Subject: Splitter adapter for rack power strips

Hello,

We fit out server racks, and we run out of outlets long before we run out of current. We need a short, cordless splitter adapter: one C14 inlet and two C13 outlets in one rigid piece. A technician plugs it into a power strip or backup supply and later pulls it out by hand, without tools. We would take 100,000 a year and aim to buy at 2.50 euros each.

Outlets on our strips sit close together, so the adapter may be at most 22 mm high, 65 mm wide and 80 mm long. It hangs on its pins, so please stay under 80 g. Two cord plugs, each up to 29 mm wide and 21 mm high, must fit at the same time.

It passes 10 A at 250 V in total, and either outlet may draw all of it. It works in dry rooms, and its pins may reach 70 C. Each outlet must hold its plug with 10 to 50 N. Every adapter must pass 2,000 V between poles and to earth, and nobody may be able to open it.

The faces follow IEC 60320:
- Inlet: opening 24.0 to 24.5 x 16.0 to 16.5 mm, 16.0 to 17.2 deep, outside at most 29 x 21. Pins 4 x 2 mm; line and neutral 14 apart and 11.5 to 13.0 long; earth 4 off their row and 15.0 to 15.5 long.
- Outlets: noses 22.5 to 23.0 x 15.3 to 15.8 mm, 18 to 19 long, with slots 5.0 to 5.5 x 2.5 to 2.8 on the same pattern.

You make moulded cord connectors, so the trade is yours. We understand that your presses cannot coin pin tips, and that four people on one shift are free for the handwork.

Kind regards,
Purchasing, rack systems

## Design

## What the rack and the plugs demand

- Either outlet may take all the current, so every branch must carry 10 A.
- An outlet may hold its plug with up to 50 N. Each joint between a hard face and the grip must carry that.
- Both outlets stand the same way up, so the poles run line, earth, neutral, line, earth, neutral across the width. The conductors have to cross.
- Four people give 4 x 1,700 h x 60 / 100,000 = about 4 minutes of handwork per adapter.

Positions below run from the inlet's mouth, with heights from mid height.

## Choosing the layout

| Question | Chosen | Rejected, and why |
|---|---|---|
| Outlets | side by side, facing away from the inlet | Stacked: two 21 mm plugs need 42 mm of height, and 22 is allowed. Facing sideways: the load plugs and their cords would stick out over the neighbouring outlets |
| Conductors | three flat bars, nine joints | Six insulated wires: twelve stripped ends to place and join by hand, against the price and the 4 minutes |
| Enclosure | two plastic shots over the bars and joints | Screwed shells can be opened. One shot would be up to 19 mm thick, and bare metal would show wherever steel held the bars |
| Mating faces | hard inserts | Faces in the grip's flexible PVC would have little stiffness left with pins at 70 C |

The outlets are 32.5 mm apart, which leaves 3.5 mm between two 29 mm plugs. The plugs then span 61.5 mm. The length is 20 mm of shroud, 33 mm of grip and 18.5 mm of nose: 71.5 mm. The mass limit allows a solid grip.

## An inlet that stays in gauge

The pin carrier and its shroud are one moulding. The opening tapers from 24.4 x 16.4 mm behind the rounded rim to 24.1 x 16.1 at the floor, so 0.5 degrees of draft fits inside the standard's limits. Line and neutral stand out 12.2 mm and earth 15.2 mm, so earth makes first and breaks last. All the tips stay inside the 17 mm recess.

Each pin has a shoulder buried in the carrier. Behind the shroud, an 18.4 x 11.4 mm neck and a 22 x 14.4 mm head key the carrier into the grip. The head's lip has nearly 100 mm² of bearing area, so 50 N presses on it with about 0.5 MPa. An outlet's head has only about 60 mm², so it sees 0.8 MPa. Cord PVC tears at 10 MPa or more when cold; its creep at 70 C is to be tested.

## Springs that hold the plug

With no latch, friction does all the holding. Each contact is a U-shaped channel with two leaves of 0.6 mm phosphor bronze. The gap at their waist is about 1.1 mm, so a 2 mm pin spreads each leaf by 0.44 mm.

With a rigid root, a leaf would press with 3 x 110,000 x 0.074 x 0.44 / 7.6³ = about 24.5 N, at some 760 MPa. The strip yields at 650. The leaf therefore grows from the upper part of a channel wall that is held only along its base and at its rear, and flexes too. I estimate 10 N and 450 MPa, still to be tested. Three contacts then hold with 6 x 10 N x 0.17 = 10 N on slick pins and about 25 N on dry ones.

The chamber walls stop a leaf about 0.15 mm past its working travel. The leaf tips lie 5.4 mm behind the nose's face.

## Crossing three poles

The bars are 1 mm copper on three levels: line at -5 to -4 mm, neutral at 0 to 1, earth at 4 to 5. Turning the line pin and line contacts over gives line its own level, so one flat shape from one die serves all three poles.

A bar is narrowest at its mitred corners, about 2.5 mm wide, and at the two lugs that share a contact's current, 1.2 mm each: 10 A / 2.4 mm² = 4.2 A/mm². My limit is 5. The closest approach between poles in the filled core is 2.4 mm, from the neutral bar's mitre to an earth contact's tail.

Each bar lies in notches in the tails of its pin and contacts. The tang behind each notch is staked over the bar, which holds it for soldering. Tin-copper solder melts at 227 C, above the heat of the PVC melt.

## Keeping melt out of the springs

A cover pressed into the back of each contact housing closes its chambers. The contact tails fill the cover's slots. Between two slots, a bridge 5.6 mm long and 2.8 mm thick takes the melt's 20 MPa: 20 x 5.6² / (2 x 2.8²) = 40 MPa in bending, against about 130 for cold glass-filled PBT; its strength at the melt's heat must be worked out.

The first shot, the premould, fixes the bars. Steel blades pinch each bar's trunk from above and below, and other steel backs the pins and covers. The pockets this steel leaves core out the thick section. The second shot fills them, keys into them and covers the bare metal.

## Pieces, materials and processes

| Piece | Count | Material | Process, and what it asks |
|---|---|---|---|
| Body | 1 | PVC, 90 C grade | insert moulded, split at mid height; slides hold shroud and noses out of the melt; shoulder pad printed |
| Premould | 1 | PVC, 90 C grade | insert moulded; drafted pockets for the holding steel |
| Pin carrier | 1 | PBT-GF30 V0 | moulded round the pins; two jaws form the neck |
| Live pin, earth pin | 2 + 1 | brass C260, nickel plated | stamped from 2 mm strip; tips ground, since the presses cannot coin them |
| Bar | 3 | copper, tinned | compound die; flat, with rounded corners |
| Contact housing | 2 | PBT-GF30 V0 | injection moulded; drafted within the C13 limits, jaws for the neck |
| Housing cover | 2 | PBT-GF30 V0 | injection moulded; straight slots |
| Contact | 6 | phosphor bronze, nickel plated | progressive die; bend radii of twice the thickness |

At 100,000 a year these dies and moulds are worth cutting. Only strip, resin, solder, ink and leaflets are bought in.

## A grip for a straight pull

The grip is 25.4 mm wide at the neck and 58 mm at the shoulder, with hollow flanks for the fingers. Ten ribs on each face stand 0.5 mm proud and run across the pull. At 19 mm high, the shoulder covers the 15.7 mm heads of the outlets. The skin is thinnest, about 1 mm, over their outer corners.

## Order of assembly

1. Mould the carrier round the three pins.
2. Push three contacts into each housing and press on its cover.
3. Lay the line bar on its pin from beneath, then lower both outlets onto its lugs.
4. Add the neutral bar, then the earth bar, from above. Stake and solder nine joints.
5. Check polarity, since nothing can be mended later.
6. Mould the premould, then the body.
7. Trim the gate, test continuity and 2,000 V, and gauge the three faces.
8. Print the 10 A limit on the grip, and pack the adapter with its leaflet.

## Check against the brief

| Target | Verdict |
|---|---|
| 80 x 65 x 22 mm | met: 71.5 x 58 x 20 |
| Under 80 g | met by calculation: about 25 g PVC, 24 g PBT and 18 g metal, 67 g in all |
| Two 29 x 21 mm plugs at once | met: 3.5 mm between them |
| Inlet face | met as drawn, with only about 0.1 mm to spare on the opening and the outside width, so each one is gauged: opening as above, 17 mm deep; outside 28.9 x 20; pins 4 x 2, on the 14 and 4 mm pattern, 12.2 and 15.2 long |
| Outlet faces | met as drawn, with only about 0.1 mm to spare at root and face, so each one is gauged: 22.9 x 15.7 at the root, 22.6 x 15.4 at the face, 18.5 long; slots 5.2 x 2.6 behind their lead-ins |
| 10 A from either outlet | bars sized for it, 4.2 A/mm² at worst; heating to be tested |
| Pins at 70 C | heating to be tested: both shots are a 90 C grade of PVC, which leaves 90 - 70 = 20 K for the warmth that 10 A adds in the bars inside it. A 70 C cord grade would cost less, but have no reserve |
| 10 to 50 N per outlet | to be tested; the slick-pin estimate sits on the lower limit, with nothing left for the force that bronze loses when warm, so the gap at the waist must shrink, by a sum that keeps the leaf under 650 MPa |
| 2,000 V | to be tested on every adapter |
| Cannot be opened | met: no joint or fastener to undo |
| Dry rooms | met: they ask for no seal, and all metal is plated |
| Pulled out by hand, no tools | met in layout: ribbed grip, no latch |
| 100,000 a year, four people | to be timed in a pilot run |
| 2.50 euros | not costed; served by one bar shape, one contact, one housing and no wires, while the 90 C resin, the print and the leaflet add to it |

Weak spots that stay open:
- The leaves depend on the flex of the channel walls. Stiffer walls would raise both stress and pull-out force, so their flex must be worked out before the die is cut.
- Soldering takes place 0.5 mm behind PBT covers, so the heat must be brief: PBT melts at about 225 C. Trials must set the time.
- The covers rely on the premould's pressure staying at 20 MPa; the press must cap it there.
- Swapping the adapter cuts the feed to both loads; the buyer must say if the racks allow that.

One I do not accept, even with a warning: the adapter has no fuse, so only the supply's breaker protects it, and a common 16 A one lets two loads overheat the 10 A inlet. Each grip is therefore to be printed "10 A max. for both outlets together", in 2 mm letters on the flat of its shoulder (not in the model yet), and the leaflet packed with it asks for a 10 A breaker in the supply wherever the loads' rating plates add up to more. No adapter may ship without both. They protect only those who heed them; behind a 16 A breaker the overload itself stays possible. Before release, the buyer must confirm a 10 A breaker in every supply, or the adapter needs a fuse, which the model lacks.

design.py (build123d, millimetres) builds the pieces and their assembly, and ends with product, the parts list, where each made piece names the folder of its shop programs. Its other words: joins: how the copies of a body hold; flexible: thin and springy; order: each copy with the way it comes from, and how far; set: formed after fitting; yearly: how many are made in a year; spec: the ratings, loads, sizes and flows of such a product; tools: tool points with their payload.

FILE: design.py
"""C14 to dual C13 splitter: a hard shroud with three pins, three branching bars, and two hard noses with six spring
contacts, joined by a grip that is moulded on in two shots."""
import math
from functools import cache

from build123d import *

# The mouldings have x from the shroud's mouth to the noses, z = 0 at mid height, and the earth side up.

DRAFT = 0.5

# IEC 60320 C13/C14 pole pattern, (y, z)
POLE_PITCH, EARTH_OFFSET = 14, 4
LINE, NEUTRAL, EARTH = (POLE_PITCH / 2, -EARTH_OFFSET / 2), (-POLE_PITCH / 2, -EARTH_OFFSET / 2), (0, EARTH_OFFSET / 2)
POLES = (LINE, NEUTRAL, EARTH)
BETWEEN_POLES = ((POLE_PITCH / 4, 0), (-POLE_PITCH / 4, 0))

# Inlet, IEC 60320 C14; the opening lies 0.1 inside its limits at mouth and floor.
# Keyed outlines are width, height, bevel, radius at the bevels, radius below.
SHROUD, SHROUD_L = (28.9, 20, 5.8, 3, 3.5), 20
RECESS, RECESS_DEPTH = (24.4, 16.4, 4.7, 1.5, 2), 17
RIM_R = 0.4
PIN_W, PIN_T, LIVE_PIN_OUT, EARTH_PIN_OUT = 4, 2, 12.2, 15.2
PIN_TIP_L, PIN_TIP_TAPER, PIN_R = 1.8, 0.6, 0.5

# Outlets, IEC 60320 C13; a nose lies about 0.1 inside its limits at root and face
NOSE, NOSE_L, NOSE_PITCH = (22.9, 15.7, 5, 2.5, 2), 18.5, 32.5
SLOT_W, SLOT_H, SLOT_LEAD = 2.6, 5.2, 0.4
NOSES = (NOSE_PITCH / 2, -NOSE_PITCH / 2)

SHOULDER_X, SHOULDER_W, SHOULDER_H = 53, 58, 19
NECK_W, NECK_H = 25.4, 17.6
FLANK_X, FLANK_ANGLE, FLANK_R, CORNER_R = 28, 45, 21, 6
EDGE_R, SIDE_DRAFT = 5.3, 2
RISE_X, CREST_X, CREST_R = 32, 47, 15  # the faces sweep up from the neck to the flat shoulder
RIB_X, RIB_PITCH, RIB_R, RIB_SUNK = 24.8, 2.25, 0.6, 0.1
RIB_LENGTHS = (10.5, 12.5, 14.5, 17, 20, 23, 26, 29.5, 33, 36)

# Behind the shroud, the pin carrier has a neck and a head that key it into the grip
CARRIER_NECK, CARRIER_NECK_L = (18.4, 11.4, 1.5), 1.8  # width, height, radius
CARRIER_HEAD, CARRIER_HEAD_L = (22, 14.4, 3.5), 2
CARRIER_POCKET, CARRIER_POCKET_DEPTH = (2.4, 8.4, 1), 4.5
PIN_SHOULDER_W, PIN_SHOULDER_L, PIN_SHOULDER_SUNK, PIN_TAIL_SUNK = 5.4, 2, 1, 1
CARRIER_L = SHROUD_L - RECESS_DEPTH + CARRIER_NECK_L + CARRIER_HEAD_L  # from the shroud's floor
CARRIER_END = RECESS_DEPTH + CARRIER_L

# Behind the nose, a contact housing has a neck and a head likewise; the head is a collar round the cover
HOUSING_NECK, HOUSING_NECK_L = (22.5, 13.9, 4.5, 2.5, 2.5), 1.3
HOUSING_HEAD, FLANGE_T, HOUSING_FRONT = (*NOSE[:2], 3.2), 1.2, 2
CHAMBER, CHAMBER_RISE = (5, 6.4, 0.3), 0.5  # its side walls stop a leaf 0.15 past its working travel
SEAT_PLAY = 0.1  # a side, at the mouth of the seat that centres a contact's channel
LOW_CORE, LOW_CORE_Z, HIGH_CORE_D, HIGH_CORE_Y, HIGH_CORE_Z = (5.4, 2.8, 0.8), -4.4, 3, 5.6, 4.2
FIN_T, FIN_W, FIN_L = 0.9, 7.4, 0.9  # between the chambers, for over 4 mm of creepage to earth
COVER, COVER_T, COVER_TIGHT, COVER_LEAD = (20.4, 13.5, 1.2), 2.8, 0.04, 0.2  # tight a side in the collar
PLUG_L, PLUG_TAPER, TAIL_LEAD = 3, 10, 0.25
PLAY = 0.05  # a side, round the fins, and for the solder between bars and tails
FACE_X = SHOULDER_X + NOSE_L
HOUSING_L = FLANGE_T + HOUSING_NECK_L + NOSE_L  # from the cover's seat
HOUSING_X = FACE_X - HOUSING_L
COVER_X = HOUSING_X - COVER_T

# Spring contact, whose tips stay over 5 mm behind the nose's face
STRIP_T, STRIP_R = 0.6, 1.2
CHANNEL_W, CHANNEL_L = 3, 6.5
LEAF_W, RELIEF_R = 4.1, 1.5  # a round relief lifts the leaf's root clear of the channel's bend
LEAF_ROOT, LEAF_L, LEAF_GAP = 8.6, 5.7, 1
FLARE_L, FLARE_ANGLE = 1.2, 25

# Tails of pins and contacts. A bar lies in a notch, and the tang behind it is staked over the bar
PIN_TAIL, CONTACT_TAIL = (1, 1.8, 2.5), (0.5, 1.3, 1.6)  # lengths of land, notch and tang
TANG_PROUD, STAKE_H, TAIL_R = 0.6, 0.45, 0.3

# Flat branching bars on three levels, with over 2 mm of solid plastic between poles
BAR_T, BAR_W, BAR_R, TRUNK_W, LUGS_W = 1, CHANNEL_W - 2 * PLAY, 0.5, 5.2, 4.4
CROSS_GAP, MITRE, MITRE_INSIDE = 2.6, 4.9, 2.6
TAIL_TOP = PIN_W / 2 + BAR_T + TANG_PROUD

# Premould
PREMOULD_INSET, PREMOULD_H, PREMOULD_R = 1.7, 14.4, 2.5
TONGUE_W, TONGUE_L = 14, 3  # between the housings' heads
POCKET_W, POCKET_DRAFT = 3, 1
# Pockets core it out and key the body: middle x and y, length, direction, floor z
TOP_POCKETS = [(27.2, NEUTRAL[0], 4.4, 0, 3.1), (40.1, 18.2, 5, FLANK_ANGLE, -2.5),
               *[(45, nose + y, 3.4, 0, 3.1) for nose in NOSES for y in (-6, 6)]]
BOTTOM_POCKETS = [(40.1, -17.5, 5, -FLANK_ANGLE, -1.5),
                  *[(47, nose, 7.6, 0, -1.5) for nose in NOSES]]  # the steel of these two holds the covers on their seats
THROUGH_POCKETS = [(34.8, 12.9, 4.4, FLANK_ANGLE), (34.8, -12.9, 4.4, -FLANK_ANGLE), (45.2, 0, 9, 90)]
BACKING_X, BACKING_L = 26.8, 3.8  # pockets of the steel that backs each pin's tail
STEADY_X, STEADY_L, STEADY_W = 34.4, 7, 2.4  # windows of the blades that pinch each bar's trunk against the melt

UP = Pos(0, 0, SHROUD[1] / 2)


def rounded(corners):
    """A face from corners (x, y, radius)."""
    with BuildSketch() as face:
        Polygon(*[c[:2] for c in corners], align=None)
        for x, y, r in corners:
            if r:
                fillet(face.vertices().sort_by_distance((x, y, 0))[0], r)
    return face.sketch


def symmetric(half):
    """The corners on the +x side, from the bottom up, and their mirror image."""
    return half + [(-x, y, r) for x, y, r in reversed(half)]


def keyed(w, h, bevel, r, r_below):
    """The IEC 60320 outline, with two bevelled corners on the earth side."""
    return rounded(symmetric([(w / 2, -h / 2, r_below), (w / 2, h / 2 - bevel, r), (w / 2 - bevel, h / 2, r)]))


def tail_outline(land, notch, tang, staked):
    """The corners of a tail, from its upper edge round its end: (distance behind its moulding, height, radius)."""
    seat, front, end = PIN_W / 2, land + notch, land + notch + tang
    head = [(front, TAIL_TOP, TAIL_R), (end, TAIL_TOP, TAIL_R)]
    if staked:
        lip, bar_top = front - tang * (TANG_PROUD / STAKE_H - 1), seat + BAR_T
        head = [(front, bar_top, 0), (lip, bar_top, 0), (lip, bar_top + STAKE_H, TAIL_R), (end, bar_top + STAKE_H, TAIL_R)]
    return [(land, TAIL_TOP, 0), (land, seat, 0), (front, seat, 0), *head, (end, -seat, TAIL_R)]


def pole_seats():
    """Line, neutral and earth in the section. The line's pin and contacts are turned over, with their tangs down."""
    return [Pos(*LINE) * Rot(0, 0, 180), Pos(*NEUTRAL), Pos(*EARTH)]


def pin_outline(out, staked):
    """The pin points along +y from the shroud's floor, with its tang toward +x."""
    w, front, rear = PIN_W / 2, -PIN_SHOULDER_SUNK, -PIN_SHOULDER_SUNK - PIN_SHOULDER_L
    blade = symmetric([(w, rear, 0), (PIN_SHOULDER_W / 2, rear, TAIL_R), (PIN_SHOULDER_W / 2, front, TAIL_R), (w, front, 0),
                       (w, out - PIN_TIP_L, PIN_R), (w - PIN_TIP_TAPER, out, PIN_R)])
    tail = [(-PIN_TAIL_SUNK, w, 0), (-PIN_TAIL_SUNK, TAIL_TOP, TAIL_R), *tail_outline(*PIN_TAIL, staked)]
    return blade + [(height, -CARRIER_L - behind, r) for behind, height, r in reversed(tail)]


@cache
def make_pin(out, staked=True):
    with BuildPart() as pin:
        extrude(rounded(pin_outline(out, staked)), PIN_T / 2, both=True)
        with BuildSketch(Plane.YZ):  # lead-in on both flat faces
            Polygon((out - PIN_TIP_L, PIN_T / 2), (out, PIN_T / 2 - PIN_TIP_TAPER), (out, PIN_T / 2), align=None)
            mirror(about=Plane.XZ)
        extrude(amount=PIN_W, both=True, mode=Mode.SUBTRACT)
    return pin.part


def make_live_pin():
    return make_pin(LIVE_PIN_OUT)


def make_earth_pin():
    return make_pin(EARTH_PIN_OUT)


@cache
def carrier_outside():
    """Shroud, neck and head, with the shroud's floor at x = 0."""
    rear = SHROUD_L - RECESS_DEPTH
    with BuildPart() as block:
        with BuildSketch(Plane.YZ.offset(rear)):
            add(keyed(*SHROUD))
        extrude(amount=-SHROUD_L, taper=DRAFT)
        with BuildSketch(Plane.YZ.offset(-RECESS_DEPTH)):
            add(keyed(*RECESS))
        extrude(amount=RECESS_DEPTH, taper=DRAFT, mode=Mode.SUBTRACT)
        fillet(block.edges().group_by(Axis.X)[0], RIM_R)
        with BuildSketch(Plane.YZ.offset(rear)):
            RectangleRounded(*CARRIER_NECK)
        extrude(amount=CARRIER_NECK_L)
        with BuildSketch(Plane.YZ.offset(rear + CARRIER_NECK_L)):
            RectangleRounded(*CARRIER_HEAD)
        extrude(amount=CARRIER_HEAD_L, taper=DRAFT)
    return block.part


@cache
def carrier_pockets():
    """Between the pins; the premould fills them."""
    with BuildPart() as pockets:
        with BuildSketch(Plane.YZ.offset(CARRIER_L)), Locations(*BETWEEN_POLES):
            RectangleRounded(*CARRIER_POCKET)
        extrude(amount=-CARRIER_POCKET_DEPTH, taper=POCKET_DRAFT)
    return pockets.part


@cache
def make_pin_carrier():
    with BuildPart() as carrier:
        add(carrier_outside())
        add(carrier_pockets(), mode=Mode.SUBTRACT)
        add([CARRIER_AT.inverse() * pin for pin in pins()], mode=Mode.SUBTRACT)
    return carrier.part


def leaf_line():
    """Corners of the middle of one wall and its leaf, (x, y): channel, root, waist, flared tip."""
    wall, waist = (CHANNEL_W + STRIP_T) / 2, (LEAF_GAP + STRIP_T) / 2
    x = LEAF_ROOT + LEAF_L
    return [(CHANNEL_L, wall), (LEAF_ROOT, wall), (x, waist), (x + FLARE_L, waist + FLARE_L * math.tan(math.radians(FLARE_ANGLE)))]


def channel(grow):
    """The inside of the contact's U section about the pin's axis, grown at its sides and base."""
    w, r = CHANNEL_W / 2 + grow, STRIP_R + grow
    return rounded(symmetric([(w, -PIN_W / 2 - r, r), (w, TAIL_TOP, 0)]))


def contact_side(base, tip, staked):
    """The contact's outline from the side, (x, z, radius), with the channel drawn down to base and the leaf out to tip."""
    low = -PIN_W / 2
    return [*[(-COVER_T - behind, height, r) for behind, height, r in tail_outline(*CONTACT_TAIL, staked)],
            (0, low, 0), (0, base, 0), (CHANNEL_L, base, 0), (CHANNEL_L, TAIL_TOP - LEAF_W, RELIEF_R),
            (tip, low, 0), (tip, low + LEAF_W, 0), (CHANNEL_L, TAIL_TOP, 0)]


@cache
def make_contact(staked=True):
    """A channel with two leaves along +x; its two walls run on along -x as flat tails. The pin comes in on the x axis."""
    with BuildPart() as contact:
        with BuildSketch(Plane.YZ.offset(CHANNEL_L)):
            add(channel(STRIP_T))
            add(channel(0), mode=Mode.SUBTRACT)
        extrude(amount=-CHANNEL_L - COVER_T - sum(CONTACT_TAIL))
        with BuildSketch(Plane.XY.offset(-PIN_W / 2)):
            with BuildLine():
                FilletPolyline(*leaf_line(), radius=STRIP_R + STRIP_T / 2)
            trace(line_width=STRIP_T)
            mirror(about=Plane.XZ)
        extrude(amount=PIN_W / 2 + TAIL_TOP)
        with BuildSketch(Plane.XZ):
            add(rounded(contact_side(-PIN_W, contact.part.bounding_box().max.X, staked)))
        extrude(amount=CHANNEL_W, both=True, mode=Mode.INTERSECT)
    return contact.part


@cache
def housing_outside():
    """Nose, neck and head, with the cover's seat at x = 0."""
    with BuildPart() as block:
        with BuildSketch(Plane.YZ.offset(FLANGE_T + HOUSING_NECK_L)):
            add(keyed(*NOSE))
        extrude(amount=NOSE_L, taper=DRAFT)
        fillet(block.edges().group_by(Axis.X)[-1], RIM_R)
        with BuildSketch(Plane.YZ.offset(FLANGE_T)):
            add(keyed(*HOUSING_NECK))
        extrude(amount=HOUSING_NECK_L)
        with BuildSketch(Plane.YZ.offset(FLANGE_T)):
            RectangleRounded(*HOUSING_HEAD)
        extrude(amount=-FLANGE_T - COVER_T, taper=DRAFT)
    return block.part


@cache
def make_contact_housing():
    with BuildPart() as housing:
        add(housing_outside())
        with BuildSketch(Plane.YZ):  # collar
            RectangleRounded(*COVER)
        extrude(amount=-COVER_T, mode=Mode.SUBTRACT)
        with BuildSketch(Plane.YZ):  # chambers, and cores that even out the walls
            with Locations(*pole_seats()), Locations((0, CHAMBER_RISE)):
                RectangleRounded(*CHAMBER)
            with Locations((0, LOW_CORE_Z)):
                RectangleRounded(*LOW_CORE)
            with Locations((HIGH_CORE_Y, HIGH_CORE_Z), (-HIGH_CORE_Y, HIGH_CORE_Z)):
                Circle(HIGH_CORE_D / 2)
        extrude(amount=HOUSING_L - HOUSING_FRONT, taper=DRAFT, mode=Mode.SUBTRACT)
        with BuildSketch(Plane.YZ), Locations(*pole_seats()):  # seats, whose floors are the contacts' forward stops
            add(channel(STRIP_T + SEAT_PLAY))
        extrude(amount=CHANNEL_L + PLAY, taper=DRAFT, mode=Mode.SUBTRACT)
        with BuildSketch(Plane.YZ), Locations(*BETWEEN_POLES):
            Rectangle(FIN_T, FIN_W)
        extrude(amount=-FIN_L)
        with BuildSketch(Plane.YZ.offset(HOUSING_L)), Locations(*POLES):  # IEC 60320 C13 slots
            Rectangle(SLOT_W, SLOT_H)
        extrude(amount=-HOUSING_FRONT, mode=Mode.SUBTRACT)
        chamfer([e for w in housing.faces().sort_by(Axis.X)[-1].inner_wires() for e in w.edges()], SLOT_LEAD)
    return housing.part


@cache
def make_housing_cover():
    with BuildPart() as cover:
        with BuildSketch(Plane.YZ):
            RectangleRounded(*COVER)
            offset(amount=COVER_TIGHT)
        extrude(amount=-COVER_T)
        chamfer(cover.edges().group_by(Axis.X)[-1], COVER_LEAD)
        with BuildSketch(Plane.YZ), Locations(*pole_seats()), Locations((0, (TAIL_TOP - PIN_W / 2) / 2)):
            with GridLocations(CHANNEL_W + STRIP_T, 0, 2, 1):  # the tails fill their slots and shut the melt out
                Rectangle(STRIP_T, TAIL_TOP + PIN_W / 2)
        extrude(amount=-COVER_T, mode=Mode.SUBTRACT)
        chamfer([e for w in cover.faces().sort_by(Axis.X)[-1].inner_wires() for e in w.edges()], TAIL_LEAD)
        with BuildSketch(Plane.YZ), Locations(*BETWEEN_POLES):  # grooves for the fins
            Rectangle(FIN_T + 2 * PLAY, FIN_W + 2 * PLAY)
        extrude(amount=-FIN_L - PLAY, mode=Mode.SUBTRACT)
        # A tapered plug finds each pair of tails, and stiffens the bridge between their slots
        with BuildSketch(Plane.YZ.offset(-TAIL_LEAD)), Locations(*pole_seats()):
            add(channel(0))
        extrude(amount=PLUG_L + TAIL_LEAD, taper=PLUG_TAPER)
    return cover.part


def bar_outline():
    """A trunk from the pin, a crossbar, and to each nose a finger that lies between two tails, with lugs in their notches."""
    land, notch, tang = CONTACT_TAIL
    cover = COVER_X - CARRIER_END
    end, neck, front = cover - land - PLAY, cover - land - notch + PLAY, cover - land - notch - tang - CROSS_GAP
    back, y, w, lug, r = front - BAR_W, NOSE_PITCH / 2, BAR_W / 2, LUGS_W / 2, BAR_R
    half = [(PIN_TAIL[0] + PLAY, TRUNK_W / 2, r), (back, TRUNK_W / 2, r), (back, y + w - MITRE, r), (back + MITRE, y + w, r),
            (neck, y + w, 0), (neck, y + lug, TAIL_R), (end, y + lug, TAIL_R), (end, y - lug, TAIL_R), (neck, y - lug, TAIL_R), (neck, y - w, 0),
            (front + MITRE_INSIDE, y - w, r), (front, y - w - MITRE_INSIDE, r)]
    return [(x, -y, r) for x, y, r in half] + half[::-1]


def bar_slot():
    """The hole for the pin's tang."""
    land, notch, tang = PIN_TAIL
    x0, x1, w = land + notch - PLAY, land + notch + tang + PLAY, PIN_T / 2 + PLAY
    return [(x0, -w, 0), (x1, -w, 0), (x1, w, 0), (x0, w, 0)]


@cache
def make_bar():
    """One shape serves all three poles. Its origin lies on the pole's axis, in the carrier's rear face."""
    with BuildPart() as bar:
        with BuildSketch(Plane.XY.offset(PIN_W / 2)):
            add(rounded(bar_outline()))
            add(rounded(bar_slot()), mode=Mode.SUBTRACT)
        extrude(amount=BAR_T)
    return bar.part


# Places of the inserts in the mouldings
POLE_AT = [Plane.YZ.location * seat * Plane.YZ.location.inverse() for seat in pole_seats()]
CARRIER_AT = Pos(RECESS_DEPTH, 0, 0)
PIN_AT = [CARRIER_AT * pole * Plane(origin=(0, 0, 0), x_dir=(0, 0, 1), z_dir=(0, -1, 0)).location for pole in POLE_AT]
BAR_AT = [Pos(CARRIER_END, 0, 0) * pole for pole in POLE_AT]
HOUSING_AT = [Pos(HOUSING_X, y, 0) for y in NOSES]
CONTACT_AT = [housing * pole for housing in HOUSING_AT for pole in POLE_AT]


def pins(staked=True):
    return [at * make_pin(out, staked) for at, out in zip(PIN_AT, (LIVE_PIN_OUT, LIVE_PIN_OUT, EARTH_PIN_OUT))]


def conductors():
    return [*pins(), *[at * make_bar() for at in BAR_AT], *[at * make_contact() for at in CONTACT_AT]]


def shells():
    """The room that the carrier and the two closed housings take in a mould."""
    return [CARRIER_AT * carrier_outside(), *[at * housing_outside() for at in HOUSING_AT]]


def plan(inset):
    """The Y of the grip seen from above, drawn on past both its ends."""
    neck, shoulder = NECK_W / 2, SHOULDER_W / 2
    corner_x = FLANK_X + (shoulder - neck) / math.tan(math.radians(FLANK_ANGLE))
    shift = inset * math.tan(math.radians(FLANK_ANGLE / 2))
    half = [(RECESS_DEPTH - 5, neck - inset, 0), (FLANK_X + shift, neck - inset, FLANK_R + inset),
            (corner_x + shift, shoulder - inset, CORNER_R - inset), (FACE_X, shoulder - inset, 0)]
    return rounded([(x, -y, r) for x, y, r in half] + half[::-1])


def flank_edges(part):
    """The edges between the side walls and the upper face."""
    return [e for e in part.edges() if min(v.Z for v in e.vertices()) > 1 and e.bounding_box().size.X > 0.1]


@cache
def premould_outside():
    with BuildPart() as block:
        extrude(plan(PREMOULD_INSET), PREMOULD_H / 2, taper=SIDE_DRAFT)
        fillet(flank_edges(block.part), PREMOULD_R)
        split(bisect_by=Plane.YZ.offset(CARRIER_END))
        split(bisect_by=Plane.YZ.offset(COVER_X), keep=Keep.BOTTOM)
        with BuildSketch(), Locations((COVER_X, 0)):
            Rectangle(2 * TONGUE_L, TONGUE_W)
        extrude(amount=PREMOULD_H / 2, taper=POCKET_DRAFT)
        mirror(about=Plane.XY)
    return block.part


@cache
def pocket_cores(way):
    """The steel that forms the premould's pockets from above (way 1) or from below (way -1)."""
    with BuildPart() as cores:
        for x, y, length, angle, floor in (TOP_POCKETS if way > 0 else BOTTOM_POCKETS) + [(*pocket, 0) for pocket in THROUGH_POCKETS]:
            with BuildSketch(Plane.XY.offset(floor)), Locations((x, y)):
                SlotOverall(length, POCKET_W, rotation=angle)
            extrude(amount=way * PREMOULD_H, taper=-POCKET_DRAFT)
        for pole in POLE_AT:
            trunk, back = pole * Pos(STEADY_X, 0, (PIN_W + BAR_T) / 2), pole * Pos(BACKING_X, 0, -PIN_W / 2)
            with BuildSketch(Plane(trunk.position).offset(way * BAR_T / 2)):
                SlotOverall(STEADY_L, STEADY_W)
            extrude(amount=way * PREMOULD_H, taper=-DRAFT)
            if way * (back.position.Z - pole.position.Z) > 0:
                with BuildSketch(Plane(back.position)):
                    SlotOverall(BACKING_L, POCKET_W)
                extrude(amount=way * PREMOULD_H, taper=-POCKET_DRAFT)
        split(bisect_by=Plane.YZ.offset(COVER_X), keep=Keep.BOTTOM)
    return cores.part


@cache
def premould_cored():
    with BuildPart() as block:
        add(premould_outside())
        for way in (1, -1):
            add(pocket_cores(way), mode=Mode.SUBTRACT)
    return block.part


@cache
def make_premould():
    with BuildPart() as premould:
        add(premould_cored())
        add([*shells(), *conductors()], mode=Mode.SUBTRACT)
        add(CARRIER_AT * carrier_pockets())
    return premould.part

def face_height(x):
    """Height of the grip's face over mid height, on the arc that sweeps up to the shoulder."""
    run, rise = CREST_X - RISE_X, (SHOULDER_H - NECK_H) / 2
    r = (run**2 + rise**2) / (2 * rise)
    return NECK_H / 2 + r - math.sqrt(r**2 - max(x - RISE_X, 0) ** 2)

@cache
def grip():
    with BuildPart() as half:
        extrude(plan(0), SHOULDER_H, taper=SIDE_DRAFT)
        with BuildSketch(Plane.XZ) as side:
            with BuildLine():
                Polyline((CREST_X, SHOULDER_H / 2), (FACE_X, SHOULDER_H / 2), (FACE_X, 0), (0, 0), (0, NECK_H / 2), (RISE_X, NECK_H / 2))
                TangentArc((RISE_X, NECK_H / 2), (CREST_X, SHOULDER_H / 2), tangent=(1, 0))
            make_face()
            fillet(side.vertices().sort_by_distance((CREST_X, SHOULDER_H / 2, 0))[0], CREST_R)
        extrude(amount=SHOULDER_W, both=True, mode=Mode.INTERSECT)
        fillet(flank_edges(half.part), EDGE_R)
        split(bisect_by=Plane.YZ.offset(SHROUD_L))
        split(bisect_by=Plane.YZ.offset(SHOULDER_X), keep=Keep.BOTTOM)
        for i, length in enumerate(RIB_LENGTHS):
            x = RIB_X + i * RIB_PITCH
            z = face_height(x) - RIB_SUNK
            with BuildSketch(Plane.XY.offset(z)):
                with Locations((x, 0)):
                    SlotOverall(length, 2 * RIB_R, rotation=90)
                split(bisect_by=Plane.YZ.offset(x))
            revolve(axis=Axis((x, 0, z), (0, 1, 0)))
        mirror(about=Plane.XY)  # the underside has the same ribs
    return half.part


def make_body():
    with BuildPart() as body:
        add(grip())
        for shape in (premould_cored(), *shells()):
            add(shape, mode=Mode.SUBTRACT)
    return body.part


if __name__ == "__main__":
    assembly = Compound(children=[
        UP * make_body(),  # Body-1
        UP * make_premould(),  # Premould-1
        UP * CARRIER_AT * make_pin_carrier(),  # Pin carrier-1
        *[UP * at * make_live_pin() for at in PIN_AT[:2]],  # Live pin
        UP * PIN_AT[2] * make_earth_pin(),  # Earth pin-1
        *[UP * at * make_bar() for at in BAR_AT[:2]],  # Live bar
        UP * BAR_AT[2] * make_bar(),  # Earth bar-1
        *[UP * at * make_contact_housing() for at in HOUSING_AT],  # Contact housing
        *[UP * at * make_housing_cover() for at in HOUSING_AT],  # Housing cover
        *[UP * at * make_contact() for at in CONTACT_AT],  # Contact
    ])

PINS = ["Live pin-1", "Live pin-2", "Earth pin-1"]  # line, neutral, earth
BARS = ["Live bar-1", "Live bar-2", "Earth bar-1"]
CONTACTS = {1: ["Contact-1", "Contact-2", "Contact-3"], 2: ["Contact-4", "Contact-5", "Contact-6"]}
AMPS, VOLTS = 10, 250

product = {
    "name": "C14 to dual C13 splitter adapter",
    "yearly": 100000,
    "pieces": {
        "Body": {"folder": "body", "material": "PVC 90 C", "finish": "#16181e plastic"},
        "Premould": {"folder": "premould", "material": "PVC 90 C", "finish": "#d8d4c4 plastic"},
        "Pin carrier": {"folder": "pin_carrier", "material": "PBT-GF30 V0", "finish": "#16181e plastic"},
        "Live pin": {"folder": "live_pin", "material": "brass C260", "finish": "nickel", "set": True},
        "Earth pin": {"folder": "earth_pin", "material": "brass C260", "finish": "nickel", "set": True},
        "Live bar": {"folder": "bar", "material": "copper", "finish": "tin"},
        "Earth bar": {"folder": "bar", "material": "copper", "finish": "tin"},
        "Contact housing": {"folder": "contact_housing", "material": "PBT-GF30 V0", "finish": "#16181e plastic"},
        "Housing cover": {"folder": "housing_cover", "material": "PBT-GF30 V0", "finish": "white plastic"},
        "Contact": {"folder": "contact", "material": "phosphor bronze", "finish": "nickel", "flexible": True, "set": True},
    },
    "joins": [
        *[["Pin carrier-1", pin, "overmould"] for pin in PINS],
        *[[f"Housing cover-{n}", f"Contact housing-{n}", "press"] for n in CONTACTS],
        # Each tang is staked over its bar, then soldered with tin-copper, which melts at 227 C; drawn without the solder
        *[[tail, bar, how] for tails in (PINS, *CONTACTS.values()) for bar, tail in zip(BARS, tails) for how in ("stake", "solder")],
        *[["Premould-1", insert, "overmould"] for insert in ("Pin carrier-1", *PINS, *BARS, *CONTACTS[1], *CONTACTS[2])],
        # The body meets pins, bars and covers in the pockets where the premould's steel held them
        *[["Body-1", insert, "overmould"] for insert in ("Premould-1", "Pin carrier-1", *PINS, *BARS)],
        *[[shot, f"{insert}-{n}", "overmould"] for shot in ("Premould-1", "Body-1") for insert in ("Contact housing", "Housing cover") for n in CONTACTS],
    ],
    # Carrier, premould and body are moulded in place; their "from" is the way their moulds open
    "order": [
        *[{"group": f"outlet {n}", "steps": [
            {"put": [f"Contact housing-{n}"]},
            {"put": contacts, "from": [-1, 0, 0], "travel": 20},
            {"put": [f"Housing cover-{n}"], "from": [-1, 0, 0], "travel": 12}]} for n, contacts in CONTACTS.items()],
        {"group": "core", "steps": [
            {"put": PINS},
            {"put": ["Pin carrier-1"], "from": [-1, 0, 0], "travel": 25},
            {"put": ["Live bar-1"], "from": [0, 0, -1], "travel": 15},
            *[{"put": [f"@outlet {n}"], "from": [0, 0, 1], "travel": 20} for n in CONTACTS],
            {"put": ["Live bar-2"], "from": [0, 0, 1], "travel": 15},
            {"put": ["Earth bar-1"], "from": [0, 0, 1], "travel": 15},
            {"put": ["Premould-1"], "from": [0, 0, 1], "travel": 20}]},
        {"put": ["@core"]},
        {"put": ["Body-1"], "from": [0, 0, 1], "travel": 25},
    ],
    "spec": {
        "size": [FACE_X, SHOULDER_W, SHROUD[1]],
        "mates": [["Pin carrier-1", "C14"], ["Contact housing-1", "C13"]],
        "swap": {"pull": [1, 0, 0], "grip": "Body-1", "tools": False},  # contact friction holds it: C13/C14 has no latch
        "volts": VOLTS,  # the two outlets share the rating (15 A at 125 V in North America); the supply's breaker protects them
        "watts": AMPS * VOLTS,  # passed through to the two loads
        "grams": 67,
        "ip": 20,
        "amps": {copy: AMPS for copy in (*PINS, *BARS, *CONTACTS[1], *CONTACTS[2])},
        # The line and neutral pins are live only while a connector covers them
        "live": {copy: VOLTS for copy in (*BARS[:2], *CONTACTS[1][:2], *CONTACTS[2][:2])},
    },
}
